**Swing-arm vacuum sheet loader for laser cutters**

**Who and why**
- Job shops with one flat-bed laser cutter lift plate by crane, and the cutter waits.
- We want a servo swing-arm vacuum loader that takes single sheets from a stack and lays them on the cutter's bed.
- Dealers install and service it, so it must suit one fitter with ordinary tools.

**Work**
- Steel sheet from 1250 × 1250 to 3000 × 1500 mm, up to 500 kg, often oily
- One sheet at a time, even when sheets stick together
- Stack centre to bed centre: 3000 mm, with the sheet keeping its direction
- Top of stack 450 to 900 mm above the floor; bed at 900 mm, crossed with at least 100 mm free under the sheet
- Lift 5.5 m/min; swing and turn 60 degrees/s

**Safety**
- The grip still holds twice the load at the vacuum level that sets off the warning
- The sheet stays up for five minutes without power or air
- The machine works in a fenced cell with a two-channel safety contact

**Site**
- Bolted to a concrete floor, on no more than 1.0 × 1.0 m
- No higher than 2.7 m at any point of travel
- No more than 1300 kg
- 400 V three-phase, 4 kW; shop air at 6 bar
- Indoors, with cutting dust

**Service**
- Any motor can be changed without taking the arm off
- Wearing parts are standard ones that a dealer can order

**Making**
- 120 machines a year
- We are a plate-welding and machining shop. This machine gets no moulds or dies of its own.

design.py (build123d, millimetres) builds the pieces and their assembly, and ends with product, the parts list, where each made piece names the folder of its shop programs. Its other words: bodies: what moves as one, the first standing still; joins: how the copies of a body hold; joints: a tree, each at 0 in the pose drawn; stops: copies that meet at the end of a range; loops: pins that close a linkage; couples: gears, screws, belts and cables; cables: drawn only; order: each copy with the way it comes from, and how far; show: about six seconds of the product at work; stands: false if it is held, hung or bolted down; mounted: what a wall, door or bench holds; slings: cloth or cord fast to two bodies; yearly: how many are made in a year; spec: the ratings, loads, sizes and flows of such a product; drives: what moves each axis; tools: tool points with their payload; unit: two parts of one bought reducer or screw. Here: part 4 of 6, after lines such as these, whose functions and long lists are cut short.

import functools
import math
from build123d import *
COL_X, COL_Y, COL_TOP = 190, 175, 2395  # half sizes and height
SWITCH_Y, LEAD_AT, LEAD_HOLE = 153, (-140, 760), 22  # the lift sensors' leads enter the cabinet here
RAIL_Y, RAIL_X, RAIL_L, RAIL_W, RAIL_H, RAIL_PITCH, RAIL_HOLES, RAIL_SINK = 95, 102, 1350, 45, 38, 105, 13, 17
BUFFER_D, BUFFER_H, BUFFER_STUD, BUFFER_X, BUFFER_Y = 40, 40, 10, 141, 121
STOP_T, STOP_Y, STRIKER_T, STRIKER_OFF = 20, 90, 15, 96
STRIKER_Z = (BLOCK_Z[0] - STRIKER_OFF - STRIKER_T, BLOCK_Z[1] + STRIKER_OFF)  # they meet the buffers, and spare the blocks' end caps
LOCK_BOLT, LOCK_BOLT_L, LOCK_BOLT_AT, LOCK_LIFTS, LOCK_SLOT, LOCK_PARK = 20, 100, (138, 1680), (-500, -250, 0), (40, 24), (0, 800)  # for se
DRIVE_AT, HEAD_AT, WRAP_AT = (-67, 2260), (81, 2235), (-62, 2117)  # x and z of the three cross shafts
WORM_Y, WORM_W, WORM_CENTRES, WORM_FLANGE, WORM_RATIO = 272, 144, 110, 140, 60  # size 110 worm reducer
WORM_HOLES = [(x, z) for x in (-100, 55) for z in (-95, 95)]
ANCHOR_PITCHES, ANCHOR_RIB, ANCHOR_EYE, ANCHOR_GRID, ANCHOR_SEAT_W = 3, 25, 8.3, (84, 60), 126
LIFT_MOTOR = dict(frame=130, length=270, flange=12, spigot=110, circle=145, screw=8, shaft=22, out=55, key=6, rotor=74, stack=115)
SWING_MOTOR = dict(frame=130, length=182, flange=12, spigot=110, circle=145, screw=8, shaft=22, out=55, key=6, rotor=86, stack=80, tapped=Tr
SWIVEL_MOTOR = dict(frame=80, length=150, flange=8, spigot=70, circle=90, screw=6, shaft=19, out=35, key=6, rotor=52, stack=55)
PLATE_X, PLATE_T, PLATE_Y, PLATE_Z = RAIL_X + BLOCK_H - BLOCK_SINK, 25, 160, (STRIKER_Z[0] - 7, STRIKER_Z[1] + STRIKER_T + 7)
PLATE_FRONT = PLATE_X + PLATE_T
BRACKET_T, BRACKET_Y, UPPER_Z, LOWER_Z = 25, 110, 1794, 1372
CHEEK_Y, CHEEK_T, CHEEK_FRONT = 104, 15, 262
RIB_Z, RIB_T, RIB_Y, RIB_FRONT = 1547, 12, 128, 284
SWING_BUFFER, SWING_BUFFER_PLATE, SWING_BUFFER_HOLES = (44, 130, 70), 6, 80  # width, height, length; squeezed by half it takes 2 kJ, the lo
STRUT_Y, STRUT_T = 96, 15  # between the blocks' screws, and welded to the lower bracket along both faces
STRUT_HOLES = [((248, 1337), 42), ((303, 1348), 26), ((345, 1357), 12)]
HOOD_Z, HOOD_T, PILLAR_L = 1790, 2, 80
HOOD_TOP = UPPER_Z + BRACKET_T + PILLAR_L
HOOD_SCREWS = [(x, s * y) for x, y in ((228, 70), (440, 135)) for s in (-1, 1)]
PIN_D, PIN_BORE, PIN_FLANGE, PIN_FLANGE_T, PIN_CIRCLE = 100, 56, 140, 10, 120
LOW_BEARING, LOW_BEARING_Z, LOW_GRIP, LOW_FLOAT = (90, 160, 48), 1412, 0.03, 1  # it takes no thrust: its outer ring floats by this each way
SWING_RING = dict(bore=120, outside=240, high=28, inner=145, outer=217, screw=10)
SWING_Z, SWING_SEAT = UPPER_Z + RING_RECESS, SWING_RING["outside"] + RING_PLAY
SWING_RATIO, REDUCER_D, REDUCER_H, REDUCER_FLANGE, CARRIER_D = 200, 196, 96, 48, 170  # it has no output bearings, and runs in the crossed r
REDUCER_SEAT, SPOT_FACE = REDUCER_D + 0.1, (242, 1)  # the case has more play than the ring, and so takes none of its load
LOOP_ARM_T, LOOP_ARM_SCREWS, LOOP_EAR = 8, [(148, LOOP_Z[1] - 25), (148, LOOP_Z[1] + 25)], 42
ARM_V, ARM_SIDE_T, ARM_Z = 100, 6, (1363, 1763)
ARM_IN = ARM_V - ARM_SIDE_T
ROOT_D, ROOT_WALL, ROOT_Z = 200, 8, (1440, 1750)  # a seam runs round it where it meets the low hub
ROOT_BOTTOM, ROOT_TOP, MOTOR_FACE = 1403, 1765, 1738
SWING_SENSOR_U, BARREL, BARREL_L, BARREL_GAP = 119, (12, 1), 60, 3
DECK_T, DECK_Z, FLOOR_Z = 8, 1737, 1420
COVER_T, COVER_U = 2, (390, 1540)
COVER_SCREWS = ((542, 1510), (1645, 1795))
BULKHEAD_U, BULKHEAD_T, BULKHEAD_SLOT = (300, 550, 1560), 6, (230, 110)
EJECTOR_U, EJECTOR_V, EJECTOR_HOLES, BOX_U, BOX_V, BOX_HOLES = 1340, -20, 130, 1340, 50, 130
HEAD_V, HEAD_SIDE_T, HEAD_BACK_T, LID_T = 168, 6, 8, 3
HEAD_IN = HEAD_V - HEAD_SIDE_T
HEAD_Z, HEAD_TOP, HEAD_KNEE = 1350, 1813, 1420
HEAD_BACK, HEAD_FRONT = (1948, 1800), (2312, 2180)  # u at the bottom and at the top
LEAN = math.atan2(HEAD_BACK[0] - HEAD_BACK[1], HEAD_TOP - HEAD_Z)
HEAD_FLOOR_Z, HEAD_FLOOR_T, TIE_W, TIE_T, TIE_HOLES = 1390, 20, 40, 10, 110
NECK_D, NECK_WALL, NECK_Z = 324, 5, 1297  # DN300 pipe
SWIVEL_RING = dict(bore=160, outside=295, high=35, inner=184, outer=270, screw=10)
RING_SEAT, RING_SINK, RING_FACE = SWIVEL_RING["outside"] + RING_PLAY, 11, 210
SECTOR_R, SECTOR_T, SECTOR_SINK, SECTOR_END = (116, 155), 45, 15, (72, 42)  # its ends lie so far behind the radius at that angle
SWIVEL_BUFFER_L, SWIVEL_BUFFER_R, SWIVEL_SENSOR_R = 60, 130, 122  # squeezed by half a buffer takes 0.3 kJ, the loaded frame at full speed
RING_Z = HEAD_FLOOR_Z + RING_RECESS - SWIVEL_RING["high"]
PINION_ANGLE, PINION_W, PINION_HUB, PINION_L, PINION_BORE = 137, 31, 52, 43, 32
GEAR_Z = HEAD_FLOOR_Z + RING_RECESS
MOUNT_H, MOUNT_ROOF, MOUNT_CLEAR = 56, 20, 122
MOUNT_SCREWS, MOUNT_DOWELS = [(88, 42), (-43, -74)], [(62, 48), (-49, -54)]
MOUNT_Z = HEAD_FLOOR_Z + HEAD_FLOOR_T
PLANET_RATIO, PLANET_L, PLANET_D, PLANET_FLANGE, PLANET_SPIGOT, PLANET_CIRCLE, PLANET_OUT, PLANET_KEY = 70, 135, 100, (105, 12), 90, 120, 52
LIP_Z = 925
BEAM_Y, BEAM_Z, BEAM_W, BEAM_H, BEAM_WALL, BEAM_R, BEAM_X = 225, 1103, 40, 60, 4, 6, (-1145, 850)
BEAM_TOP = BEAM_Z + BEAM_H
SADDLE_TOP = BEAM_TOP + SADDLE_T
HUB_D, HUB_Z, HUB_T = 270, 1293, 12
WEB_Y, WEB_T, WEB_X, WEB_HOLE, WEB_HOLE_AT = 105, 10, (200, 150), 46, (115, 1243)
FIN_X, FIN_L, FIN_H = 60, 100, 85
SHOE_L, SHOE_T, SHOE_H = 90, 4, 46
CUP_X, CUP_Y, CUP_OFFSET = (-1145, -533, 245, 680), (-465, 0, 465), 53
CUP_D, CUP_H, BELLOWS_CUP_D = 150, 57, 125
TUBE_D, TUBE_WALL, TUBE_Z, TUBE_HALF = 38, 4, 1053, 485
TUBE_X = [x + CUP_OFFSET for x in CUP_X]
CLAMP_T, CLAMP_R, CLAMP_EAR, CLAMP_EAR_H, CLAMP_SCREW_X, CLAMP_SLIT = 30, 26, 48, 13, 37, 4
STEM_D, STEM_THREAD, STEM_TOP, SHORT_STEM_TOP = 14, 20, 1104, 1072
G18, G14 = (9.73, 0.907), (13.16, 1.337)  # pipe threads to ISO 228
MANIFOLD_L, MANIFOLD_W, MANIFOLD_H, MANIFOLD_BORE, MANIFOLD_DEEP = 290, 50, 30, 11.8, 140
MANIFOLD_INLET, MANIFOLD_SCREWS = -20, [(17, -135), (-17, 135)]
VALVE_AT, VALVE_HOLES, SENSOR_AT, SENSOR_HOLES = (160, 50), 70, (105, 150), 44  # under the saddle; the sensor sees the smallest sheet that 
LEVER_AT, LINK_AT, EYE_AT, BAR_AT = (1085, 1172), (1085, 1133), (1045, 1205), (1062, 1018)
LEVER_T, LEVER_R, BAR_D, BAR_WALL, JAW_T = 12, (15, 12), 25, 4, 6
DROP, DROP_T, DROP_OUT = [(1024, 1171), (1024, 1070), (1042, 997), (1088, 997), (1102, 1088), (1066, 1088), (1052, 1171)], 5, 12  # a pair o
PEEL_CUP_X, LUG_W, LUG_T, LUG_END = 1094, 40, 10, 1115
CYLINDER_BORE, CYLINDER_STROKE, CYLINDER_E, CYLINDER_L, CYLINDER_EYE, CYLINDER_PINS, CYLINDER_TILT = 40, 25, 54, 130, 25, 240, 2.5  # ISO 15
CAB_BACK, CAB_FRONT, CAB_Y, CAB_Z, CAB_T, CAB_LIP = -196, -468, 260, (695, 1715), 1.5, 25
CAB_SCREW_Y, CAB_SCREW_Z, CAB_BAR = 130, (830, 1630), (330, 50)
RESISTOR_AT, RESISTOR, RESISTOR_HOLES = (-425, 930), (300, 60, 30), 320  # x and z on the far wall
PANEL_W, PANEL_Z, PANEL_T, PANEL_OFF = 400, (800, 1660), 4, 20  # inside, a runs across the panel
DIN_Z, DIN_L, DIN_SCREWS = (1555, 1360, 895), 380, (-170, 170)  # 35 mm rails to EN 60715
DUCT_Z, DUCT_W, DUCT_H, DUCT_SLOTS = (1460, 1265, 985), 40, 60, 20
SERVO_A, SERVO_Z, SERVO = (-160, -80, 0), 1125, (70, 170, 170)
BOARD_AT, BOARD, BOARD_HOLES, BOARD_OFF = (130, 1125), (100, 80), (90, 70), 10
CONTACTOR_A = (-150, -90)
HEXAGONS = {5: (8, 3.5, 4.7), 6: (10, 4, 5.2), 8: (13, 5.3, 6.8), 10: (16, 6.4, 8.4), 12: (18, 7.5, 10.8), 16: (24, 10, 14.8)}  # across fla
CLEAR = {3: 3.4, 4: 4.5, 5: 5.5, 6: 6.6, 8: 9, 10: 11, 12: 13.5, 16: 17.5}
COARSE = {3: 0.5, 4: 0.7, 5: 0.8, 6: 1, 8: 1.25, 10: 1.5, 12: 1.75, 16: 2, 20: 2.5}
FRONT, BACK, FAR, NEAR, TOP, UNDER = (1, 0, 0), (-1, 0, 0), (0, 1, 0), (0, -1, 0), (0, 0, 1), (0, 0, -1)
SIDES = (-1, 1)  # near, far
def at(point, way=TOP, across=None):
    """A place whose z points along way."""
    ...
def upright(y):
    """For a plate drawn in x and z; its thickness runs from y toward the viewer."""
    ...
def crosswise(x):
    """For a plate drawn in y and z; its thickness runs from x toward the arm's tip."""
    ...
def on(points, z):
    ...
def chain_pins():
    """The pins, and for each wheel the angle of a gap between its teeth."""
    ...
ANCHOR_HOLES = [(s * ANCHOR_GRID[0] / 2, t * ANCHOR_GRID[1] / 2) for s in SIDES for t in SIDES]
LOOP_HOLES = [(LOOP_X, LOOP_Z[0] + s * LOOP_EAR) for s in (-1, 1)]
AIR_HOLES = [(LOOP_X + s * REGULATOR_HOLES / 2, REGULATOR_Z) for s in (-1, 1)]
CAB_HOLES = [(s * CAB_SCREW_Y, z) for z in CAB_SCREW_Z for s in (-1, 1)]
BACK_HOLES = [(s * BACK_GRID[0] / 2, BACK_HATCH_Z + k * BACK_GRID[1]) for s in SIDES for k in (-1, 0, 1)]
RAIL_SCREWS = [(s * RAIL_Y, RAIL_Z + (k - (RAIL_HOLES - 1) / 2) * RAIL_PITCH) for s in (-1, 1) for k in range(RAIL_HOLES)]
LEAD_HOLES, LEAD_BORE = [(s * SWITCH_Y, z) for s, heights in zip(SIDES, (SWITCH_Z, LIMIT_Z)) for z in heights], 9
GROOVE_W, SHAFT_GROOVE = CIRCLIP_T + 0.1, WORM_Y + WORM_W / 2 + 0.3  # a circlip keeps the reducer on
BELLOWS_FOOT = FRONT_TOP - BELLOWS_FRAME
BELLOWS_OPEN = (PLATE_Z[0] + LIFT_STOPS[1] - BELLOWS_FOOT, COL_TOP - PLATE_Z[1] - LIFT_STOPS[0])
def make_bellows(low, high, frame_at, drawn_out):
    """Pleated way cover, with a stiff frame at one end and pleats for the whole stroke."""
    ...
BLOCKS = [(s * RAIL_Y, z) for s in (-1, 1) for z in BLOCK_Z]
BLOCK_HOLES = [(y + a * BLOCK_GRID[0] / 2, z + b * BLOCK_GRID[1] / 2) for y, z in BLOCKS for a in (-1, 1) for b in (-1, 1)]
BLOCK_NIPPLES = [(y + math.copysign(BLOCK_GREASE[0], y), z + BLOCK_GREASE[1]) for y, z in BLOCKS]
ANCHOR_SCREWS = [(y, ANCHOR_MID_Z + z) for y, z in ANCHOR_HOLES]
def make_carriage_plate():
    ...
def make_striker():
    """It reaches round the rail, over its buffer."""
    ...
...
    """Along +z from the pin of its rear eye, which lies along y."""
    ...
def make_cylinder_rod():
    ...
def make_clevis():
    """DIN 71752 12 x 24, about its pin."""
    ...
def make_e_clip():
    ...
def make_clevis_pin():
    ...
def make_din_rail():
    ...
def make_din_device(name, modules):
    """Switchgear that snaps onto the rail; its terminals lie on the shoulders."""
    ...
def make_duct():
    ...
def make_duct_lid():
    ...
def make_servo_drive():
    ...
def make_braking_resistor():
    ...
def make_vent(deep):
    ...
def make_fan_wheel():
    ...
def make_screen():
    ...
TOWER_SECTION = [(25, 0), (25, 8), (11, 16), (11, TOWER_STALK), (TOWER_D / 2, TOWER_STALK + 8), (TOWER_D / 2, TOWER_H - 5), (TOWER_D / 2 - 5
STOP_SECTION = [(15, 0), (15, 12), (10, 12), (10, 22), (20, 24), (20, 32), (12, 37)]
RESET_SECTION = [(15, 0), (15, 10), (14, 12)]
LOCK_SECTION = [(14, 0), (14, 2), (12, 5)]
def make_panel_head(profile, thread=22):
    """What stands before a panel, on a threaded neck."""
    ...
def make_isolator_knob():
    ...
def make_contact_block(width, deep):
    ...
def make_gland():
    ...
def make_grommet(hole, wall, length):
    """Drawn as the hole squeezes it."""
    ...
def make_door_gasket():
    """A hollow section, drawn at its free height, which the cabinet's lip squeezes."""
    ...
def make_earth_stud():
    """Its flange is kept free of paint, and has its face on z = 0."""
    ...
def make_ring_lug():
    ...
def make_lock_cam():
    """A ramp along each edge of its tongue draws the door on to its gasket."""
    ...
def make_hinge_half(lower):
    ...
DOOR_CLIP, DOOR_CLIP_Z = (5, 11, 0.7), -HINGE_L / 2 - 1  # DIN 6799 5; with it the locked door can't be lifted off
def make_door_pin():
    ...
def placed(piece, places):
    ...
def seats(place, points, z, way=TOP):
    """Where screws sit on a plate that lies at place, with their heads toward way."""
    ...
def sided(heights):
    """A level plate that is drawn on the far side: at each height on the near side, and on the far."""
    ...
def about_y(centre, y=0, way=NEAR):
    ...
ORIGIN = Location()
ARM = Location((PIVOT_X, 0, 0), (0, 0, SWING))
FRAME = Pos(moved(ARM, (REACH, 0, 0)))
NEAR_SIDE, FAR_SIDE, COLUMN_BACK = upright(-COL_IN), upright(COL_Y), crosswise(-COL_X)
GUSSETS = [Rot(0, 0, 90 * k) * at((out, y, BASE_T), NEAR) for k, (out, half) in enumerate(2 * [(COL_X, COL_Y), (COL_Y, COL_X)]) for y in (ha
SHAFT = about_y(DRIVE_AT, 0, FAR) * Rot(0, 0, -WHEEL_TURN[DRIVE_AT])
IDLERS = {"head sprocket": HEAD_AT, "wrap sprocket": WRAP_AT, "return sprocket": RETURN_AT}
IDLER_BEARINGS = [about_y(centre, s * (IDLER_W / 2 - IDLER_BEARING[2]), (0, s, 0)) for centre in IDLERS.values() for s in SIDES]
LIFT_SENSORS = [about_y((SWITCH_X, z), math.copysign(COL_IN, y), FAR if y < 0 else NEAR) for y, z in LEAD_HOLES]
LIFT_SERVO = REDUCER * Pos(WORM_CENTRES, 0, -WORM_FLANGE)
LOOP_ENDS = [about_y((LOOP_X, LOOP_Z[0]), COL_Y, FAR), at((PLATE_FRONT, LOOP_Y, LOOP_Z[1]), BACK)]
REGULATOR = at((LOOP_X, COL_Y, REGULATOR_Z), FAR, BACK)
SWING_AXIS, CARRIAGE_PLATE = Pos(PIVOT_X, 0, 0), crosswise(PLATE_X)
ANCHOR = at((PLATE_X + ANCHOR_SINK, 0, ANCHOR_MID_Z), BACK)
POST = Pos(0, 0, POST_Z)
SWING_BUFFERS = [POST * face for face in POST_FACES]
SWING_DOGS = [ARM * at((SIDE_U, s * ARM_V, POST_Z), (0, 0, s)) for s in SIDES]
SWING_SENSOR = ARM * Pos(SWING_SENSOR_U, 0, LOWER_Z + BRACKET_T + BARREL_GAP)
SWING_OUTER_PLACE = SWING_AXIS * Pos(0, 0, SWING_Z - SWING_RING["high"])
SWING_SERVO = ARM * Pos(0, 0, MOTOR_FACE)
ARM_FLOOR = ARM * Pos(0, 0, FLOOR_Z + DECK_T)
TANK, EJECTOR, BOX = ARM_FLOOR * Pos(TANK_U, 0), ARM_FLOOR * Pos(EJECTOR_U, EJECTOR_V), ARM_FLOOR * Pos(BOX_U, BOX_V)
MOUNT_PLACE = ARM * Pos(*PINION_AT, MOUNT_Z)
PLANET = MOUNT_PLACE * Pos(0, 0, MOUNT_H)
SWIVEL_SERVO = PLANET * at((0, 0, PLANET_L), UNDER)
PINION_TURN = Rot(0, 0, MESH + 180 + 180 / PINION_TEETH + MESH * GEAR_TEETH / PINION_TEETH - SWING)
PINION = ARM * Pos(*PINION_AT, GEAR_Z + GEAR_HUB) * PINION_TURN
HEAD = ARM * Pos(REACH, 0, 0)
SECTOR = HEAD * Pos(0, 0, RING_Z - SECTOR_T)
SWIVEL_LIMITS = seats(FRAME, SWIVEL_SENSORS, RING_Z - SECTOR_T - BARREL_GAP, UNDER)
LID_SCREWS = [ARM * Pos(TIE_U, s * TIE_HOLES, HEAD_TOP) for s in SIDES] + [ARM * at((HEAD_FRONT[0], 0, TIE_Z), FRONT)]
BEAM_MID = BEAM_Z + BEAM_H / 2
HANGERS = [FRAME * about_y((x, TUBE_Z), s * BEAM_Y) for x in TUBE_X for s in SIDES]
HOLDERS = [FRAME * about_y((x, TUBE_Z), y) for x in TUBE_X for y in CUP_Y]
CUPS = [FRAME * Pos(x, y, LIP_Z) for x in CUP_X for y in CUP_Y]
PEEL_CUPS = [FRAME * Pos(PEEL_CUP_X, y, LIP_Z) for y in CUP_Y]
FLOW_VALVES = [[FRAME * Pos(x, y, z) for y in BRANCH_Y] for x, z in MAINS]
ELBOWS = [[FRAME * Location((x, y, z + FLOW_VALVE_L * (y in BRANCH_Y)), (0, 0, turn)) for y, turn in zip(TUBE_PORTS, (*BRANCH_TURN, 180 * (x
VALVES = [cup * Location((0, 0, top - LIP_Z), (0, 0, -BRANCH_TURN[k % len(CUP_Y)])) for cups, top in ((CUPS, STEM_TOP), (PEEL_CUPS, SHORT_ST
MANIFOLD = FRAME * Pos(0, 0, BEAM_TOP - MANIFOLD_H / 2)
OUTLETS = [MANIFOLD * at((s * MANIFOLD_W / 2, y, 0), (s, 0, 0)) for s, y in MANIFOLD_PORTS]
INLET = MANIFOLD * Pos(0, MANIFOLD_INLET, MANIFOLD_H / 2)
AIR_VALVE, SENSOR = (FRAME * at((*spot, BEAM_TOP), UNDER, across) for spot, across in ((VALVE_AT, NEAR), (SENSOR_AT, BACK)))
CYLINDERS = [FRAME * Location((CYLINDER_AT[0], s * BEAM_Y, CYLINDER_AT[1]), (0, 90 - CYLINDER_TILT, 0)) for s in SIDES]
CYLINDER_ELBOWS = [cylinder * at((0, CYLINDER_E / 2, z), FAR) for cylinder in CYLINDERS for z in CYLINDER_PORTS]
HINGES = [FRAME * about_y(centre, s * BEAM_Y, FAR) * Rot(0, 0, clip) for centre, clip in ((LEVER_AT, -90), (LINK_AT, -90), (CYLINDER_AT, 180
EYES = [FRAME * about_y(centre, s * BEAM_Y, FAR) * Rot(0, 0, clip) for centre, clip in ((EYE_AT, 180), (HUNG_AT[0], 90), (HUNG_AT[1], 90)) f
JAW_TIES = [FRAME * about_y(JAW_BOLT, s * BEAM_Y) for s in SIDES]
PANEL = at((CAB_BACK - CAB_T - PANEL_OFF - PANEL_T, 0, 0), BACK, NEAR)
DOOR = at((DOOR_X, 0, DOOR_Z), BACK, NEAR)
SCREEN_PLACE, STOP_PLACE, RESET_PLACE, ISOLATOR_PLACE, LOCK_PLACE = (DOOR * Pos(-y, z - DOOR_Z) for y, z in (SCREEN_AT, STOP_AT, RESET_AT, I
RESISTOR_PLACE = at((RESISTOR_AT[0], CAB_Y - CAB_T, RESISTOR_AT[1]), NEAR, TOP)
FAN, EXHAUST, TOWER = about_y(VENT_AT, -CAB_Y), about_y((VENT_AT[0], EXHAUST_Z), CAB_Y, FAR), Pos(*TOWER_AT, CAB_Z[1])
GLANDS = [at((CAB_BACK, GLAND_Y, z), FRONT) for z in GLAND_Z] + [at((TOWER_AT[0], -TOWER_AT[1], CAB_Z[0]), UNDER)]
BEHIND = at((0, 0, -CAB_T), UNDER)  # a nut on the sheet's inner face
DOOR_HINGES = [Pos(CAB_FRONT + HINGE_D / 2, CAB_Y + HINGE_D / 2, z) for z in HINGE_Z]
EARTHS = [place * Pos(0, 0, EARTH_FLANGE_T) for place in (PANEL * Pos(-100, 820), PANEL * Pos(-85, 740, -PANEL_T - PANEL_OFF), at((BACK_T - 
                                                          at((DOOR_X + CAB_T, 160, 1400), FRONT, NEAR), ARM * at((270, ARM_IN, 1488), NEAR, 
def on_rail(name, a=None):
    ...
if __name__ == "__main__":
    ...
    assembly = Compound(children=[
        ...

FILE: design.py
        SHAFT * Pos(0, 0, SHAFT_GROOVE + 0.05) * make_shaft_circlip(),  # Reducer circlip-1
        *placed(make_cap_screw(10, 40), seats(about_y(DRIVE_AT, WORM_Y - WORM_W / 2), WORM_HOLES, -WORM_LUG, UNDER)),  # Reducer screw
        LIFT_SERVO * make_servo_stator(LIFT_MOTOR),  # Lift motor stator-1
        LIFT_SERVO * make_servo_rotor(LIFT_MOTOR),  # Lift motor rotor-1
        *placed(make_cap_screw(8, 25), seats(LIFT_SERVO, servo_holes(LIFT_MOTOR), -LIFT_MOTOR["flange"], UNDER)),  # Lift motor screw
        LOOP_ENDS[0] * make_loop_end(),  # Fixed loop end-1
        REGULATOR * make_regulator(),  # Filter regulator-1
        *placed(make_cap_screw(6, 16), seats(FAR_SIDE, LOOP_HOLES, -6, UNDER)),  # Fixed loop screw
        *placed(make_cap_screw(6, 12), seats(FAR_SIDE, AIR_HOLES, -4, UNDER)),  # Regulator screw

        CARRIAGE_PLATE * make_carriage_plate(),  # Carriage plate-1
        Pos(0, 0, UPPER_Z) * make_upper_bracket(),  # Upper bracket-1
        Pos(0, 0, LOWER_Z) * make_lower_bracket(),  # Lower bracket-1
        *placed(make_carriage_cheek(), [upright(CHEEK_T - CHEEK_Y), upright(CHEEK_Y)]),  # Carriage cheek
        Pos(0, 0, RIB_Z) * make_carriage_rib(),  # Carriage rib-1
        *placed(make_carriage_strut(), [upright(STRUT_T - STRUT_Y), upright(STRUT_Y)]),  # Carriage strut
        *placed(make_striker(), sided(z + STRIKER_T / 2 for z in STRIKER_Z)),  # Striker
        POST * make_buffer_post(),  # Buffer post-1
        about_y(STRUT_HOLES[0][0], STRUT_Y) * make_grommet(STRUT_HOLES[0][1], 4, STRUT_T + 2),  # Strut grommet-1
        *placed(make_guide_block(), [Pos(RAIL_X, y, z) for y, z in BLOCKS]),  # Guide block
        *placed(make_cap_screw(12, 35), seats(CARRIAGE_PLATE, BLOCK_HOLES, PLATE_T)),  # Block screw
        *placed(make_nipple(), seats(CARRIAGE_PLATE, BLOCK_NIPPLES, PLATE_T) + [SWING_OUTER_PLACE * at(SWING_NIPPLE, FAR)]),  # Carriage grease nipple
        ANCHOR * make_chain_anchor(),  # Chain anchor-1
        *placed(make_cap_screw(12, 45), seats(CARRIAGE_PLATE, ANCHOR_SCREWS, PLATE_T)),  # Anchor screw
        ORIGIN * make_bellows(BELLOWS_FOOT, PLATE_Z[0], BELLOWS_FOOT, BELLOWS_OPEN[0]),  # Lower bellows-1
        ORIGIN * make_bellows(PLATE_Z[1], COL_TOP, COL_TOP, BELLOWS_OPEN[1]),  # Upper bellows-1
        crosswise(PLATE_FRONT) * make_loop_arm(),  # Loop arm-1
        *placed(make_cap_screw(8, 25), seats(crosswise(PLATE_FRONT), LOOP_ARM_SCREWS, LOOP_ARM_T)),  # Loop arm screw
        LOOP_ENDS[1] * make_loop_end(),  # Moving loop end-1
        *placed(make_cap_screw(6, 12), seats(LOOP_ENDS[1], [(0, s * LOOP_EAR) for s in SIDES], 6)),  # Moving loop screw
        *placed(make_block_buffer(), SWING_BUFFERS),  # Swing buffer
        *placed(make_cap_screw(8, 20), [p for buffer in SWING_BUFFERS for p in seats(buffer, SWING_BUFFER_SCREWS, SWING_BUFFER_PLATE)]),  # Swing buffer screw
        SWING_AXIS * Pos(0, 0, LOWER_Z) * make_pivot_pin(),  # Pivot pin-1
        *placed(make_cap_screw(8, 25), seats(SWING_AXIS, PIN_HOLES, LOWER_Z - PIN_FLANGE_T, UNDER)),  # Pivot pin screw
        SWING_AXIS * Pos(0, 0, LOW_BEARING_Z) * make_race(LOW_BEARING, True),  # Pivot bearing inner ring-1
        SWING_OUTER_PLACE * make_roller_ring(SWING_RING, False, 10, CASE_HOLES, grease=SWING_GREASE),  # Swing bearing outer ring-1
        SWING_AXIS * Pos(0, 0, SWING_Z) * make_cycloid_case(),  # Cycloid case-1
        *placed(make_cap_screw(10, 90), seats(SWING_AXIS, CASE_HOLES, UPPER_Z + BRACKET_T - SPOT_FACE[1] + REDUCER_FLANGE)),  # Cycloid case screw
        *placed(make_pillar(5, 8, PILLAR_L, 10), seats(ORIGIN, HOOD_SCREWS, UPPER_Z + BRACKET_T)),  # Hood pillar
        *placed(make_hood_skirt(), [at((0, 0, HOOD_TOP), UNDER), Pos(0, 0, HOOD_Z)]),  # Hood skirt
        Pos(0, 0, HOOD_TOP) * make_hood_top(),  # Hood top-1
        *placed(make_button_screw(5, 10), seats(ORIGIN, HOOD_SCREWS, HOOD_TOP + HOOD_T)),  # Hood screw

        ARM * Pos(0, 0, ROOT_Z[0]) * make_root_tube(),  # Root tube-1
        SWING_SERVO * make_top_hub(),  # Top hub-1
        ARM * Pos(0, 0, ROOT_BOTTOM) * make_low_hub(),  # Low hub-1
        *placed(make_arm_side(), [ARM * upright(-ARM_IN), ARM * upright(ARM_V)]),  # Arm side
        *placed(make_swing_dog(), SWING_DOGS),  # Swing dog
        ARM * Pos(0, 0, DECK_Z) * make_arm_deck(),  # Arm deck-1
        ARM * Pos(0, 0, FLOOR_Z) * make_arm_floor(),  # Arm floor-1
        *placed(make_bulkhead(), [ARM * crosswise(u) for u in BULKHEAD_U]),  # Bulkhead

        ARM * Pos(0, 0, DECK_Z + DECK_T) * make_long_cover(),  # Long cover-1
        ARM * Pos(0, 0, DECK_Z + DECK_T) * make_short_cover(),  # Short cover-1
        ARM * Pos(0, 0, FLOOR_Z - COVER_T) * make_service_cover(),  # Service cover-1
        *placed(make_button_screw(5, 10), seats(ARM, [(u, 0) for pair in COVER_SCREWS for u in pair], DECK_Z + DECK_T + COVER_T) + seats(ARM, SERVICE_HOLES, FLOOR_Z - COVER_T, UNDER)),  # Cover screw
        ARM * at((HEAD_BACK[0], 0, HEAD_Z), (math.cos(LEAN), 0, math.sin(LEAN)), FAR) * make_head_back(),  # Head back-1
        HEAD * Pos(0, 0, HEAD_FLOOR_Z) * make_head_floor(),  # Head floor-1
        *placed(make_head_side(), [ARM * upright(-HEAD_IN), ARM * upright(HEAD_V)]),  # Head side
        HEAD * Pos(0, 0, NECK_Z) * make_neck(),  # Neck-1
        SECTOR * make_swivel_stop(),  # Swivel stop-1
        *placed(make_buffer(SWIVEL_BUFFER_L), [SECTOR * face for face in SECTOR_FACES]),  # Swivel buffer
        *placed(make_cap_screw(10, 80), seats(SECTOR, SECTOR_HOLES, SECTOR_SINK, UNDER)),  # Swivel stop screw
        HEAD * Pos(*RING_NIPPLE, MOUNT_Z) * make_nipple(),  # Head grease nipple-1
        ARM * at((TIE_U, 0, HEAD_TOP - LID_T - TIE_T), TOP, FAR) * make_tie_bar(),  # Tie bar-1
        ARM * upright(0) * make_head_lid(),  # Head lid-1
        *placed(make_button_screw(5, 12), LID_SCREWS),  # Lid screw
        ARM * Pos(0, 0, LOW_BEARING_Z) * make_race(LOW_BEARING, False),  # Pivot bearing outer ring-1
        ARM * Pos(0, 0, ROOT_BOTTOM + LOW_GROOVE[1] + 0.1) * make_circlip(146, LOW_GROOVE[0], 4, 30),  # Pivot circlip-1
        ARM * Pos(0, 0, SWING_Z - SWING_RING["high"]) * make_roller_ring(SWING_RING, True, CLEAR[10], CARRIER_HOLES + SWING_MOTOR_HOLES),  # Swing bearing inner ring-1
        ARM * Pos(0, 0, SWING_Z) * make_cycloid_carrier(),  # Cycloid carrier-1
        ARM * Pos(0, 0, SWING_Z) * make_cycloid_input(),  # Cycloid input-1
        *placed(make_cap_screw(10, 130), seats(ARM, CARRIER_HOLES, SWING_Z + REDUCER_H - 11)),  # Carrier screw
        SWING_SERVO * make_servo_stator(SWING_MOTOR),  # Swing motor stator-1
        SWING_SERVO * make_servo_rotor(SWING_MOTOR),  # Swing motor rotor-1
        *placed(make_cap_screw(8, 160), seats(ARM, SWING_MOTOR_HOLES, SWING_Z + REDUCER_H - 9)),  # Swing motor screw
        SWING_SENSOR * make_barrel_sensor(),  # Swing sensor-1
        ARM_FLOOR * Pos(SWING_SENSOR_U, 0) * make_nut(BARREL[0], HEXAGONS[12][0], 6),  # Swing sensor nut-1
        TANK * make_reservoir(),  # Vacuum reservoir-1
        *placed(make_cap_screw(8, 12), seats(ARM_FLOOR, TANK_HOLES, 4)),  # Reservoir screw
        EJECTOR * make_box_unit(90, 50, 100, EJECTOR_HOLES, 5, EJECTOR_PORTS.values()),  # Vacuum ejector-1
        BOX * make_box_unit(90, 50, 40, BOX_HOLES, 5, BOX_PORTS.values()),  # Distribution box-1
        *placed(make_cap_screw(5, 12), seats(ARM_FLOOR, UNIT_HOLES, 4)),  # Ejector screw
        HEAD * Pos(0, 0, RING_Z) * make_roller_ring(SWIVEL_RING, False, CLEAR[10], RING_HOLES, RING_SINK, SWIVEL_GREASE),  # Swivel bearing outer ring-1
        *placed(make_cap_screw(10, 40), seats(HEAD, RING_HOLES[2:-2], RING_Z + RING_SINK, UNDER)),  # Swivel bearing screw
        MOUNT_PLACE * make_motor_mount(),  # Motor mount-1
        *placed(make_dowel(), seats(MOUNT_PLACE, MOUNT_DOWELS, -DOWEL_L / 2)),  # Mount dowel
        *placed(make_cap_screw(10, 70), seats(MOUNT_PLACE, MOUNT_SCREWS, MOUNT_H)),  # Mount screw
        PLANET * make_planet_housing(),  # Planetary housing-1
        PLANET * PINION_TURN * make_planet_carrier(),  # Planetary carrier-1
        PLANET * make_planet_sun(),  # Planetary sun-1
        *placed(make_cap_screw(8, 30), seats(PLANET, PLANET_HOLES, PLANET_FLANGE[1])),  # Planetary screw
        PINION * make_pinion(),  # Pinion-1
        PINION * at((0, PINION_HUB / 2, PINION_SCREW_Z), FAR) * make_set_screw(5, 10),  # Pinion set screw-1
        SWIVEL_SERVO * Rot(0, 0, 45) * make_servo_stator(SWIVEL_MOTOR),  # Swivel motor stator-1
        SWIVEL_SERVO * make_servo_rotor(SWIVEL_MOTOR),  # Swivel motor rotor-1
        *placed(make_cap_screw(6, 20), seats(SWIVEL_SERVO * Rot(0, 0, 45), servo_holes(SWIVEL_MOTOR), -SWIVEL_MOTOR["flange"], UNDER)),  # Swivel motor screw

        FRAME * Pos(0, 0, RING_Z) * make_roller_ring(SWIVEL_RING, True, 10, HUB_HOLES),  # Swivel bearing inner ring-1
        FRAME * Pos(0, 0, GEAR_Z) * make_ring_gear(),  # Ring gear-1
        *placed(make_cap_screw(10, 55), seats(FRAME, GEAR_SCREWS, GEAR_Z + GEAR_H - RING_SINK)),  # Ring gear screw
        FRAME * Pos(0, 0, HUB_Z) * make_hub_flange(),  # Hub flange-1
        FRAME * Pos(0, 0, HUB_Z + HUB_T) * upright(0) * make_swivel_dog(),  # Swivel dog-1
        *placed(make_barrel_sensor(), SWIVEL_LIMITS),  # Swivel sensor
        *placed(make_nut(BARREL[0], HEXAGONS[12][0], 6), seats(FRAME, SWIVEL_SENSORS, HUB_Z, UNDER)),  # Swivel sensor nut
        *placed(make_cap_screw(10, 80), seats(FRAME, HUB_HOLES, HUB_Z, UNDER)),  # Hub screw
        *placed(make_hub_web(), [FRAME * upright(-WEB_Y), FRAME * upright(WEB_Y + WEB_T)]),  # Hub web
        *placed(make_hub_fin(), [FRAME * Rot(0, 0, 90 * s) * at((WEB_Y + WEB_T, t * FIN_X + WEB_T / 2, SADDLE_TOP), NEAR) for s in SIDES for t in SIDES]),  # Hub fin
        FRAME * Pos(0, 0, BEAM_TOP) * make_saddle(),  # Saddle-1
        *placed(make_beam(), [FRAME * Pos(0, s * BEAM_Y, BEAM_MID) for s in SIDES]),  # Beam
        *placed(make_beam_plug(), [FRAME * at((x, s * BEAM_Y, BEAM_MID), way) for s in SIDES for x, way in zip(BEAM_X, (BACK, FRONT))]),  # Beam plug
        *placed(make_ring(10.5, BEAM_SLEEVE[10], BEAM_SLEEVE_L), seats(FRAME, [(x, s * BEAM_Y) for s in SIDES for x in TUBE_X], BEAM_TOP, UNDER)),  # Hanger sleeve
        *placed(make_ring(13, BEAM_SLEEVE[12], BEAM_SLEEVE_L), seats(FRAME, SADDLE_BOLTS, BEAM_Z)),  # Saddle sleeve
        *placed(make_beam_shoe(), seats(FRAME, SADDLE_BOLTS, BEAM_Z, FRONT)),  # Beam shoe
        *placed(make_ring(13, 35, 5), seats(FRAME, SADDLE_BOLTS, SADDLE_TOP)),  # Saddle washer
        *placed(make_bolt(12, 110), seats(FRAME, SADDLE_BOLTS, SADDLE_TOP + 5)),  # Saddle bolt
        *placed(make_nut(12, *HEXAGONS[12][::2], 3.6), seats(FRAME, SADDLE_BOLTS, BEAM_Z - SHOE_T, UNDER)),  # Saddle nut
        *placed(make_cross_tube(), [FRAME * Pos(x, 0, TUBE_Z) for x in TUBE_X]),  # Cross tube
        *placed(make_tube_plug(TUBE_D, TUBE_WALL), [FRAME * about_y((x, TUBE_Z), s * TUBE_HALF, (0, s, 0)) for x in TUBE_X for s in SIDES]),  # Tube plug
        *placed(make_tube_hanger(), HANGERS),  # Tube hanger
        *placed(make_ring(10.5, 20, 2), [hanger * at((0, BEAM_TOP - TUBE_Z, 0), FAR) for hanger in HANGERS]),  # Hanger washer
        *placed(make_bolt(10, 80), [hanger * at((0, BEAM_TOP + 2 - TUBE_Z, 0), FAR) for hanger in HANGERS]),  # Hanger bolt
        *placed(make_cup_holder(), HOLDERS),  # Cup holder
        *placed(make_cap_screw(6, 25), [clamp * at((CLAMP_SCREW_X, CLAMP_EAR_H, 0), FAR) for clamp in HOLDERS + HANGERS]),  # Clamp screw
        *placed(make_lock_knob(), [holder * at((0, TUBE_D / 2, 0), FAR) for holder in HOLDERS]),  # Lock knob
        *placed(make_stem_sleeve(), [cup * Pos(0, 0, CUP_H) for cup in CUPS]),  # Stem sleeve
        *placed(make_stem_plunger(), [cup * Pos(0, 0, CUP_H) for cup in CUPS]),  # Stem plunger
        *placed(make_nut(STEM_THREAD, 30, 10), [cup * Pos(0, 0, TUBE_Z + CLAMP_EAR_H - LIP_Z) for cup in CUPS]),  # Stem nut
        *placed(make_cup_plate(), CUPS),  # Flat cup plate
        *placed(make_flat_cup(), CUPS),  # Flat cup
        *placed(make_cup_valve(), VALVES[:len(CUPS)]),  # Cup valve
        *placed(make_flow_valve(), [p for tube in FLOW_VALVES[:-1] for p in tube]),  # Flow valve
        *placed(make_elbow(G18, 8), [p for tube in ELBOWS[:-1] for p in tube]),  # Tube elbow
        MANIFOLD * make_manifold(),  # Manifold-1
        *placed(make_cap_screw(6, 40), seats(MANIFOLD, MANIFOLD_SCREWS, -MANIFOLD_H / 2, UNDER)),  # Manifold screw
        MANIFOLD * at((0, -MANIFOLD_L / 2, 0), NEAR) * make_screw_plug(),  # Manifold plug-1
        INLET * make_push_fitting(G14, 12, 21),  # Inlet fitting-1
        *placed(make_push_fitting(G18, 8, 14), OUTLETS),  # Outlet fitting
        AIR_VALVE * make_box_unit(50, 32, 36, VALVE_HOLES, 5, VALVE_PORTS.values()),  # Separator valve-1
        SENSOR * make_box_unit(26, 24, 36, SENSOR_HOLES, 5, SENSOR_PORTS.values()),  # Sheet sensor-1
        *placed(make_cap_screw(5, 12), seats(FRAME, VALVE_SCREWS + SENSOR_SCREWS, BEAM_TOP - 4, UNDER)),  # Valve screw
        *placed(make_separator_cheek(), [FRAME * upright(s * BEAM_Y + y) for s in SIDES for y in (-BEAM_W / 2, JAW_OUT)]),  # Separator cheek
        *placed(make_ring(8.4, 13, BEAM_W), [tie * Pos(0, 0, -BEAM_W / 2) for tie in JAW_TIES]),  # Cheek sleeve
        *placed(make_cap_screw(8, 65), [tie * Pos(0, 0, JAW_OUT) for tie in JAW_TIES]),  # Cheek screw
        *placed(make_nut(8, *HEXAGONS[8][::2], 2.4), [tie * at((0, 0, -JAW_OUT), UNDER) for tie in JAW_TIES]),  # Cheek nut
        *placed(make_hinge_pin(), HINGES),  # Hinge pin
        *placed(make_e_clip(), [hinge * Pos(0, 0, CLIP_GROOVE[1] + 0.025) for hinge in HINGES]),  # Hinge clip

        FRAME * Pos(BAR_AT[0], 0, BAR_AT[1]) * make_separator_bar(),  # Separator bar-1
        *placed(make_tube_plug(BAR_D, BAR_WALL), [FRAME * about_y(BAR_AT, s * TUBE_HALF, (0, s, 0)) for s in SIDES]),  # Bar plug
        *placed(make_separator_lever(), [FRAME * upright(s * BEAM_Y + LEVER_T / 2) for s in SIDES]),  # Separator lever
        *placed(make_separator_link(), [FRAME * upright(s * BEAM_Y + LEVER_T / 2) for s in SIDES]),  # Separator link
        *placed(make_lever_boss(), [hinge * Pos(0, 0, -BOSS_L / 2) for hinge in HINGES[:4]]),  # Lever boss
        *placed(make_lever_bush(), [hinge * at((0, 0, s * BOSS_L / 2), (0, 0, s)) for hinge in HINGES[:4] for s in SIDES]),  # Lever bush
        *placed(make_separator_hanger(), [FRAME * upright(s * BEAM_Y + y) for s in SIDES for y in (DROP_T - DROP_OUT, DROP_OUT)]),  # Separator hanger
        *placed(make_cup_lug(), [FRAME * Pos(0, y, BAR_AT[1] - LUG_T / 2) for y in CUP_Y]),  # Cup lug
        *placed(make_short_stem(), [cup * Pos(0, 0, CUP_H) for cup in PEEL_CUPS]),  # Short stem
        *placed(make_nut(STEM_THREAD, 30, 10), [cup * Pos(0, 0, BAR_AT[1] + LUG_T / 2 - LIP_Z) for cup in PEEL_CUPS]),  # Short stem nut
        *placed(make_cup_plate(), PEEL_CUPS),  # Bellows cup plate
        *placed(make_bellows_cup(), PEEL_CUPS),  # Bellows cup
        *placed(make_cup_valve(), VALVES[len(CUPS):]),  # Edge cup valve
        *placed(make_flow_valve(), FLOW_VALVES[-1]),  # Edge flow valve
        *placed(make_elbow(G18, 8), ELBOWS[-1]),  # Bar elbow
        *placed(make_cylinder_body(), CYLINDERS),  # Cylinder barrel
        *placed(make_elbow(G14, 6), CYLINDER_ELBOWS),  # Cylinder elbow
        *placed(make_cylinder_rod(), CYLINDERS),  # Cylinder rod
        *placed(make_clevis(), [cylinder * Pos(0, 0, CYLINDER_PINS) for cylinder in CYLINDERS]),  # Clevis
        *placed(make_clevis_pin(), EYES),  # Clevis pin
        *placed(make_e_clip(), [eye * Pos(0, 0, 12.225) for eye in EYES]),  # Clevis clip

        ORIGIN * make_cabinet_shell(),  # Cabinet shell-1
        *placed(make_cabinet_end(), [at((0, 0, CAB_Z[0]), UNDER), Pos(0, 0, CAB_Z[1])]),  # Cabinet end
        *placed(make_cabinet_bar(), [at((CAB_BACK, 0, z), FRONT) for z in CAB_SCREW_Z]),  # Cabinet bar
        *placed(make_pillar(6, 13, PANEL_OFF, 15), seats(PANEL, CAB_HOLES, -PANEL_OFF - PANEL_T)),  # Panel pillar
        PANEL * make_back_panel(),  # Back panel-1
        *placed(make_cap_screw(6, 12), seats(PANEL, CAB_HOLES, 0)),  # Panel screw
        *placed(make_earth_stud(), EARTHS),  # Earth stud
        *placed(make_ring(6.4, 11, EARTH_WASHER_T), EARTHS),  # Earth lock washer
        *placed(make_ring_lug(), [stud * Pos(0, 0, EARTH_WASHER_T) for stud in EARTHS]),  # Earth lug
        *placed(make_nut(6, *HEXAGONS[6][::2]), [stud * Pos(0, 0, EARTH_WASHER_T + EARTH_LUG_T) for stud in EARTHS]),  # Earth nut
        at((CAB_BACK - CAB_T, *LEAD_AT), FRONT) * make_grommet(LEAD_HOLE, 2, 18),  # Lead grommet-1
        *placed(make_din_rail(), [PANEL * Pos(0, z) for z in DIN_Z]),  # DIN rail
        *placed(make_duct(), [PANEL * Pos(0, z) for z in DUCT_Z]),  # Wire duct
        *placed(make_duct_lid(), [PANEL * Pos(0, z) for z in DUCT_Z]),  # Wire duct lid
        *placed(make_button_screw(4, 8), seats(PANEL, DIN_HOLES, 1) + seats(PANEL, DUCT_HOLES, 2) + seats(PANEL, SERVO_HOLES, 3)),  # Gear screw
        on_rail("supply") * make_din_device("supply", 1),  # Power supply-1
        on_rail("breakers") * make_din_device("breakers", 12),  # Circuit breakers-1
        *placed(make_din_device("contactor", 3), [on_rail("contactor", a) for a in CONTACTOR_A]),  # Contactor
        on_rail("safety") * make_din_device("safety", 2),  # Safety relay-1
        on_rail("plc") * make_din_device("plc", 4),  # PLC-1
        on_rail("mains") * make_din_device("mains", 9),  # Mains terminals-1
        on_rail("terminals") * make_din_device("terminals", 30),  # Terminal row-1
        *placed(make_servo_drive(), [PANEL * Pos(a, SERVO_Z) for a in SERVO_A]),  # Servo drive
        RESISTOR_PLACE * make_braking_resistor(),  # Braking resistor-1
        *placed(make_button_screw(5, 10), [at(p, FAR) for p in RESISTOR_SCREWS]),  # Resistor screw
        *placed(make_nut(5, *HEXAGONS[5][::2]), seats(RESISTOR_PLACE, [(s * RESISTOR_HOLES / 2, 0) for s in SIDES], 2)),  # Resistor nut
        *placed(make_pillar(3, 5.5, BOARD_OFF, 6), seats(PANEL, BOARD_POSTS, 0)),  # Board pillar
        PANEL * Pos(*BOARD_AT, BOARD_OFF) * make_brake_board(),  # Brake board-1
        *placed(make_button_screw(3, 6), seats(PANEL, BOARD_POSTS, BOARD_OFF + BOARD_T)),  # Board screw
        FAN * make_vent(50),  # Filter fan-1
        FAN * make_fan_wheel(),  # Fan wheel-1
        EXHAUST * make_vent(18),  # Exhaust filter-1
        TOWER * make_panel_head(TOWER_SECTION),  # Signal tower-1
        *placed(make_gland(), GLANDS),  # Cable gland
        *placed(make_nut(22, 27, 5), [place * BEHIND for place in GLANDS + [TOWER]]),  # Gland nut
        DOOR * make_door(),  # Door-1
        DOOR * make_door_gasket(),  # Door gasket-1
        *placed(make_hinge_half(True), DOOR_HINGES),  # Lower hinge half
        *placed(make_hinge_half(False), DOOR_HINGES),  # Upper hinge half
        *placed(make_door_pin(), DOOR_HINGES),  # Door pin
        *placed(make_circlip(*DOOR_CLIP, 4.1), [place * Pos(0, 0, DOOR_CLIP_Z) for place in DOOR_HINGES]),  # Door pin clip
        SCREEN_PLACE * make_screen(),  # Touch screen-1
        STOP_PLACE * make_panel_head(STOP_SECTION),  # Emergency stop-1
        STOP_PLACE * make_contact_block(36, 45),  # Stop contacts-1
        RESET_PLACE * make_panel_head(RESET_SECTION),  # Reset button-1
        RESET_PLACE * make_contact_block(30, 45),  # Reset contacts-1
        ISOLATOR_PLACE * make_isolator_knob(),  # Isolator knob-1
        ISOLATOR_PLACE * make_contact_block(50, 60),  # Isolator contacts-1
        LOCK_PLACE * make_panel_head(LOCK_SECTION, 19),  # Door lock-1
        LOCK_PLACE * BEHIND * make_nut(19, 22, 4),  # Door lock nut-1
        LOCK_PLACE * make_lock_cam(),  # Door lock cam-1
    ])


# ================================================================ pieces
STEEL, STRONG_STEEL, SHAFT_STEEL, SHEET, ALUMINIUM = "mild steel S235", "structural steel S355", "steel C45", "steel DC01", "aluminium 6061-T6"
DARK, ORANGE, GREY, LIGHT, ZINC, BLACK, BRIGHT = "#4a4a4c paint", "#ee3a12 paint", "#77787a paint", "#c4c5c5 paint", "zinc steel", "blackened steel", "bright steel"


def made(count, finish, material=STEEL):
    return count, {"material": material, "finish": finish}


def standard(count, name, finish=ZINC):
    return count, {"bought": name, "finish": finish}


def bought(count, name, material, finish, grams, *threads, **more):
    return count, {"bought": name, "material": material, "finish": finish, "grams": grams, **({"threads": [t for some in threads for t in some]} if threads else {}), **more}


def female(size, points, way, length, male=False):
    d, pitch = size if isinstance(size, tuple) else (size, COARSE[size])
    return [{"male": male, "d": d, "pitch": pitch, "from": list(p), "to": [a + b * length for a, b in zip(p, way)]} for p in points]


def male(size, length, z=0, way=UNDER):
    return female(size, [(0, 0, z)], way, length, True)


def pillar(count, d, length, stud):
    return bought(count, f"hexagon standoff M{d} x {length}, male and female", "steel", ZINC, round(0.02 * d * d * (length + stud / 3), 1), male(d, stud), female(d, [(0, 0, length)], UNDER, min(2.5 * d, length - 2)))


def servo(name, stator, rotor, *threads):
    return bought(1, name, "aluminium", "black paint", stator, *threads), bought(1, name, "steel", BRIGHT, rotor)


def rings(count, name, inner, outer, threads=((), ())):
    return (bought(count, name, "bearing steel", "ground steel", grams, *thread) for grams, thread in zip((inner, outer), threads))


def round_buffer(count, high):
    return bought(count, f"polyurethane buffer {BUFFER_D} x {high}, 90 Shore A, M8 stud", "TPU", "black rubber", round(1.5 * high + 25), male(8, BUFFER_STUD))


M20, M22 = (STEM_THREAD, 1.5), (22, 1.5)
LIFT_STATOR, LIFT_ROTOR = servo("AC servo motor 400 V 1.5 kW, 14.3 N m at 1000 rpm, 130 flange, 24 V spring brake, multi-turn absolute encoder", 9800, 3400)
SWING_STATOR, SWING_ROTOR = servo("AC servo motor 400 V 1.5 kW, 7.2 N m at 2000 rpm, high inertia, tapped 130 flange, 24 V spring brake, multi-turn absolute encoder", 5900, 3400,
                                  female(8, on(SWING_MOTOR_HOLES, 0), UNDER, SWING_MOTOR["flange"]))
SWIVEL_STATOR, SWIVEL_ROTOR = servo("AC servo motor 400 V 750 W, 2.4 N m, high inertia, 80 flange, 24 V spring brake, multi-turn absolute encoder", 2500, 1150)
DRIVE_INNER, DRIVE_OUTER = rings(2, "ball bearing 6208-2RS C3, 40 x 80 x 18", 130, 240)
IDLER_INNER, IDLER_OUTER = rings(len(IDLER_BEARINGS), "ball bearing 6008-2RS C3, 40 x 68 x 15", 70, 120)
PIVOT_INNER, PIVOT_OUTER = rings(1, "sealed spherical roller bearing BS2-2218-2RS, 90 x 160 x 48", 1650, 2100)
SWING_INNER, SWING_OUTER = rings(1, "bolted crossed roller bearing 120 x 240 x 28, sealed, drilled to order, outer ring tapped, static 135 kN", 2750, 3850,
                                 ((), [female(10, on(CASE_HOLES, 0), TOP, SWING_RING["high"]), female(6, [SWING_NIPPLE], NEAR, 7)]))
SWIVEL_INNER, SWIVEL_OUTER = rings(1, "bolted crossed roller bearing 160 x 295 x 35, static 173 kN", 4900, 6500, ([female(10, on(HUB_HOLES, 0), TOP, SWIVEL_RING["high"])], ()))
GUIDE = f"profile rail and carriage 45, long block, {RAIL_L} long, 94.5 kN"
WORM_UNIT, CYCLOID, PLANETARY = f"worm gearbox size 110, {WORM_RATIO}:1, hollow shaft 40", f"cycloidal reducer set size 160, {SWING_RATIO}:1, 1568 N m, without output bearings", f"planetary reducer size 100, {PLANET_RATIO}:1, 160 N m rated, 256 N m accelerating, 9 kN radial"
CYLINDER, SPRUNG_STEM = "ISO air cylinder 40 x 25 with rear eye, 754 N at 6 bar", "sprung cup stem M20 x 1.5, 40 stroke, G1/4"
FLAT_CUP, BELLOWS_CUP = "vacuum suction cup 150 mm, flat, nitrile, G1/4", "vacuum bellows cup 125 mm, nitrile, G1/4"
DOOR_HINGE, FILTER_FAN = "weld-on flag hinge 12 x 60, with headed pin", "filter fan 24 V 5 W, 55 m3/h"
STOP_BUTTON, ISOLATOR, CAM_LOCK = "emergency stop 22 mm, two opening contacts, 24 V 6 A", "door isolator switch, three poles, 400 V 25 A", "quarter-turn cam lock 19 mm, ramped cam"
RESET_BUTTON = "reset push button 22 mm, one closing contact, 24 V 6 A"
NIPPLE = ("cone grease nipple M6, straight, to DIN 71412 form A", "steel", ZINC, 3.1, male(6, NIPPLE_THREAD))
SHAFT_CIRCLIP = ("shaft circlip DIN 471 40 x 1.75, groove 37.5 x 1.85", "spring steel", BLACK, 6)
BARREL_SENSOR, BARREL_NUT = ("inductive proximity sensor M12 x 1, 24 V, 4 mm range", "brass", "nickel", 30, male(BARREL, BARREL_L, 0, TOP)), "ISO4035 M12x1"
FLOW_VALVE = ("vacuum-saving flow valve G1/8, male and female", "aluminium", "aluminium", 9, male(G18, 5), female(G18, [(0, 0, FLOW_VALVE_L)], UNDER, 7))
LOOP_END = (1, "end bracket of round energy chain 42", "PA6", "black plastic", 120)
CUP_PLATE = ("aluminium", "aluminium", 150, female(G14, [(0, 0, CUP_H)], UNDER, 12))
CUP_VALVE = ("shut-off valve elbow G1/8, 8 mm tube", "brass", "black plastic", 45, male(G18, 6))
TUBE_ELBOW = ("push-in elbow G1/8, 8 mm tube, 10 bar", "brass", "nickel", 14, male(G18, 5))
E_CLIP = "DIN6799 9"

# Screws without a lock nut go in with medium thread lock, and pipe threads with sealant
PARTS = {
    "column": {
        "Base plate": made(1, DARK), "Near side": made(1, DARK), "Far side": made(1, DARK), "Column back": made(1, DARK), "Column front": made(1, DARK),
        "Rail wall": made(1, DARK), "Diaphragm": made(1, DARK), "Gusset": made(len(GUSSETS), DARK), "Stop plate": made(4, DARK), "Cleat": made(2, DARK),

        "Top cap": made(1, DARK), "Top cap screw": standard(4, "ISO10642 M6x16", BLACK), "Port cover": made(1, LIGHT, SHEET), "Port screw": standard(4, "ISO7380 M4x10"),
        "Take-up cover": made(1, DARK, SHEET), "Take-up cover screw": standard(len(BACK_HOLES), "ISO7380 M5x10", BLACK), "Locking bolt": bought(1, "socket head cap screw M20 x 100, fully threaded, class 12.9", "steel", BLACK, 270, male(LOCK_BOLT, LOCK_BOLT_L)),
        "Guide rail": bought(2, GUIDE, "bearing steel", "ground steel", 14050), "Rail screw": standard(len(RAIL_SCREWS), "ISO4762 M12x35", BLACK), "Lift buffer": round_buffer(4, BUFFER_H),
        "Lift sensor": bought(len(LIFT_SENSORS), "inductive proximity sensor 24 V, block type, 8 mm range", "PBT", "yellow plastic", 50, female(8, [(0, 0, 0)], TOP, 12)), "Lift sensor screw": standard(len(LIFT_SENSORS), "ISO4762 M8x20", BLACK),
        "Sensor grommet": bought(len(LEAD_HOLES), "sleeve grommet 9 x 6", "rubber", "black rubber", 1),
        "Chain": bought(1, f"roller chain 16B-2, duplex, {len(chain_pins()[0]) - ANCHOR_PITCHES} pitches with its two connecting links", "steel", "steel", 19900),
        "Drive bearing outer ring": DRIVE_OUTER, "Bearing flange": made(2, ZINC), "Flange screw": standard(16, "ISO4762 M6x20", BLACK),
        "Idler bearing inner ring": IDLER_INNER, "Idler axle": made(2, BRIGHT, SHAFT_STEEL), "Idler spacer": made(4, BRIGHT), "Axle cap": made(4, ZINC), "Axle cap screw": standard(16, "ISO4762 M6x16", BLACK),
        "Fork base": made(1, DARK), "Fork leg": made(2, DARK), "Fork axle": made(1, BRIGHT, SHAFT_STEEL), "Fork spacer": made(2, BRIGHT),
        "Axle circlip": bought(2, *SHAFT_CIRCLIP), "Take-up screw": standard(1, "ISO4017 M16x90"), "Take-up nut": standard(2, "ISO4035 M16"),
        "Torque arm": made(1, DARK), "Torque bush": bought(1, "rubber-metal torque arm bush 12 x 40 x 30", "steel", BLACK, 110), "Torque bolt": standard(1, "ISO4762 M12x40"),
        "Worm housing": bought(1, WORM_UNIT, "cast iron", DARK, 24000, female(8, WORM_THREADS, TOP, 16)), "Reducer screw": standard(4, "ISO4762 M10x40"),
        "Lift motor stator": LIFT_STATOR, "Lift motor screw": standard(4, "ISO4762 M8x25"), "Fixed loop end": bought(*LOOP_END), "Fixed loop screw": standard(2, "ISO4762 M6x16"),
        "Filter regulator": bought(1, "air filter regulator G1/2 with gauge, 10 bar", "aluminium", "grey paint", 550), "Regulator screw": standard(2, "ISO4762 M6x12"),
        "Cabinet shell": made(1, LIGHT, SHEET), "Cabinet end": made(2, LIGHT, SHEET), "Cabinet bar": made(2, DARK), "Panel pillar": pillar(4, 6, PANEL_OFF, 15),
        "Back panel": made(1, ZINC, "galvanised steel DX51D"), "Panel screw": standard(4, "ISO4762 M6x12"), "Lead grommet": bought(1, "sleeve grommet 22 x 18", "rubber", "black rubber", 4),
        "DIN rail": bought(3, "DIN rail 35 x 7.5, EN 60715, 380 long", "steel", ZINC, 125), "Wire duct": bought(3, "slotted wiring duct 40 x 60", "PVC", "grey plastic", 110),
        "Wire duct lid": bought(3, "slotted wiring duct 40 x 60", "PVC", "grey plastic", 35), "Gear screw": standard(18, "ISO7380 M4x8"),
        "Power supply": bought(1, "DIN rail power supply, 400 V to 24 V 10 A, 240 W", "aluminium", "aluminium", 1000),
        "Circuit breakers": bought(1, "circuit breakers: three poles 400 V C16 and C4, and six single poles 24 V C6", "PA6", "white plastic", 1400),
        "Contactor": bought(2, "contactor, three poles, 400 V 18 A, 24 V coil, with mirror contact", "PA6", "dark grey plastic", 490),
        "Safety relay": bought(1, "two-channel safety relay 24 V with delayed contacts", "PA6", "yellow plastic", 350),
        "PLC": bought(1, "PLC 24 V with fieldbus, 16 inputs, 16 outputs", "PC", "dark grey plastic", 480),
        "Mains terminals": bought(1, "row of 9 DIN rail terminals, 10 mm2, 800 V 57 A: three phases and six earth", "PA6", "grey plastic", 220), "Terminal row": bought(1, "row of 30 DIN rail terminals, 4 mm2, 800 V 32 A", "PA6", "grey plastic", 300),
        "Servo drive": bought(3, "servo drive 400 V 1.5 kW, 14 A peak, with safe torque off, brake chopper and 24 V logic supply", "aluminium", "black plastic", 1700),
        "Braking resistor": bought(1, "aluminium-clad braking resistor 100 ohm 500 W, with thermal switch", "aluminium", "aluminium", 950), "Resistor screw": standard(2, "ISO7380 M5x10"), "Resistor nut": standard(2, "ISO4032 M5"),
        "Board pillar": pillar(4, 3, BOARD_OFF, 6), "Brake board": made(1, "green", "FR4"), "Board screw": standard(4, "ISO7380 M3x6"),
        "Filter fan": bought(1, FILTER_FAN, "ABS", "#9a9b9c plastic", 330), "Fan wheel": bought(1, FILTER_FAN, "PBT", "black plastic", 90), "Exhaust filter": bought(1, "exhaust filter 130 x 130", "ABS", "#9a9b9c plastic", 140),
        "Signal tower": bought(1, "LED signal tower 24 V 4 W, three lights and buzzer", "PC", "#dcd8d8 plastic", 260, male(M22, 12)),
        "Cable gland": bought(len(GLANDS), "cable gland M22 x 1.5, 7 to 12 mm", "PA6", "black plastic", 14, male(M22, 9)), "Gland nut": bought(len(GLANDS) + 1, "panel nut M22 x 1.5", "brass", "nickel", 10, female(M22, [(0, 0, 0)], TOP, 5)),
        "Lower hinge half": bought(2, DOOR_HINGE, STEEL, LIGHT, 26), "Door pin": bought(2, DOOR_HINGE, "steel", ZINC, 21), "Door pin clip": standard(2, "DIN6799 5", BLACK),
    },
    "door": {
        "Door": made(1, LIGHT, SHEET), "Upper hinge half": bought(2, DOOR_HINGE, STEEL, LIGHT, 26), "Door gasket": bought(1, "self-adhesive hollow EPDM door gasket 12 x 19, 30 N a metre at 2.5 mm", "EPDM rubber", "black rubber", 190),
        "Touch screen": bought(1, "7 inch touch screen panel 24 V 8 W", "ABS", "black plastic", 600),
        "Emergency stop": bought(1, STOP_BUTTON, "PA6", "red plastic", 35), "Stop contacts": bought(1, STOP_BUTTON, "PA6", "black plastic", 45),
        "Reset button": bought(1, RESET_BUTTON, "PA6", "blue plastic", 15), "Reset contacts": bought(1, RESET_BUTTON, "PA6", "black plastic", 25),
        "Isolator knob": bought(1, ISOLATOR, "PA6", "red plastic", 50), "Isolator contacts": bought(1, ISOLATOR, "PA6", "grey plastic", 150),
        "Door lock": bought(1, CAM_LOCK, "zinc", "chrome", 30, male((19, 1), 12)), "Door lock nut": bought(1, CAM_LOCK, "steel", ZINC, 5, female((19, 1), [(0, 0, 0)], TOP, 4)),
    },
    "lock cam": {"Door lock cam": bought(1, CAM_LOCK, "steel", ZINC, 42)},
    "drive shaft": {
        "Drive shaft": made(1, BRIGHT, "alloy steel 42CrMo4"), "Drive sprocket": made(1, BLACK, SHAFT_STEEL), "Drive spacer": made(1, BRIGHT), "Drive bearing inner ring": DRIVE_INNER,
        "Sprocket key": bought(1, "parallel key DIN6885 A 14 x 9 x 90, steel C45", SHAFT_STEEL, BRIGHT, 86), "Reducer key": bought(1, "parallel key DIN6885 A 12 x 8 x 100, steel C45", SHAFT_STEEL, BRIGHT, 73),
        "Worm wheel": bought(1, WORM_UNIT, "bronze", "bronze", 8000), "Reducer circlip": bought(1, *SHAFT_CIRCLIP),
    },
    "lift rotor": {"Worm": bought(1, WORM_UNIT, "steel", BRIGHT, 2000), "Lift motor rotor": LIFT_ROTOR},
    tuple(IDLERS): {"Idler sprocket": made(len(IDLERS), BLACK, SHAFT_STEEL), "Idler bearing outer ring": IDLER_OUTER},
    "carriage": {
        "Carriage plate": made(1, DARK, STRONG_STEEL), "Upper bracket": made(1, DARK, STRONG_STEEL), "Lower bracket": made(1, DARK, STRONG_STEEL), "Carriage cheek": made(2, DARK, STRONG_STEEL),
        "Carriage rib": made(1, DARK), "Carriage strut": made(2, DARK, STRONG_STEEL), "Striker": made(4, DARK), "Buffer post": made(1, DARK), "Strut grommet": bought(1, "sleeve grommet 42 x 34", "rubber", "black rubber", 12),
        "Guide block": bought(4, GUIDE, "bearing steel", "ground steel", 3610, female(12, BLOCK_THREADS, BACK, 17)), "Block screw": standard(16, "ISO4762 M12x35", BLACK), "Carriage grease nipple": bought(5, *NIPPLE),
        "Chain anchor": made(1, BLACK, SHAFT_STEEL), "Anchor screw": standard(len(ANCHOR_HOLES), "ISO4762 M12x45", BLACK),
        "Lower bellows": bought(1, f"pleated way cover 326 wide, {BELLOWS_OPEN[0]:.0f} open", "fabric", "black fabric", 600), "Upper bellows": bought(1, f"pleated way cover 326 wide, {BELLOWS_OPEN[1]:.0f} open", "fabric", "black fabric", 700),
        "Loop arm": made(1, DARK), "Loop arm screw": standard(2, "ISO4762 M8x25", BLACK), "Moving loop end": bought(*LOOP_END), "Moving loop screw": standard(2, "ISO4762 M6x12"),
        "Swing buffer": bought(2, "polyurethane block buffer 44 x 130 x 70, 90 Shore A, on a bonded steel plate", "TPU", "black rubber", 680), "Swing buffer screw": standard(4, "ISO4762 M8x20", BLACK),
        "Pivot pin": made(1, BLACK, SHAFT_STEEL), "Pivot pin screw": standard(6, "ISO4762 M8x25", BLACK), "Pivot bearing inner ring": PIVOT_INNER, "Swing bearing outer ring": SWING_OUTER,
        "Cycloid case": bought(1, CYCLOID, "cast iron", "steel", 8600), "Cycloid case screw": standard(len(CASE_HOLES), "ISO4762 M10x90", BLACK),
        "Hood pillar": pillar(4, 5, PILLAR_L, 10), "Hood skirt": made(2, DARK, SHEET), "Hood top": made(1, DARK, SHEET), "Hood screw": standard(4, "ISO7380 M5x10", BLACK),
    },
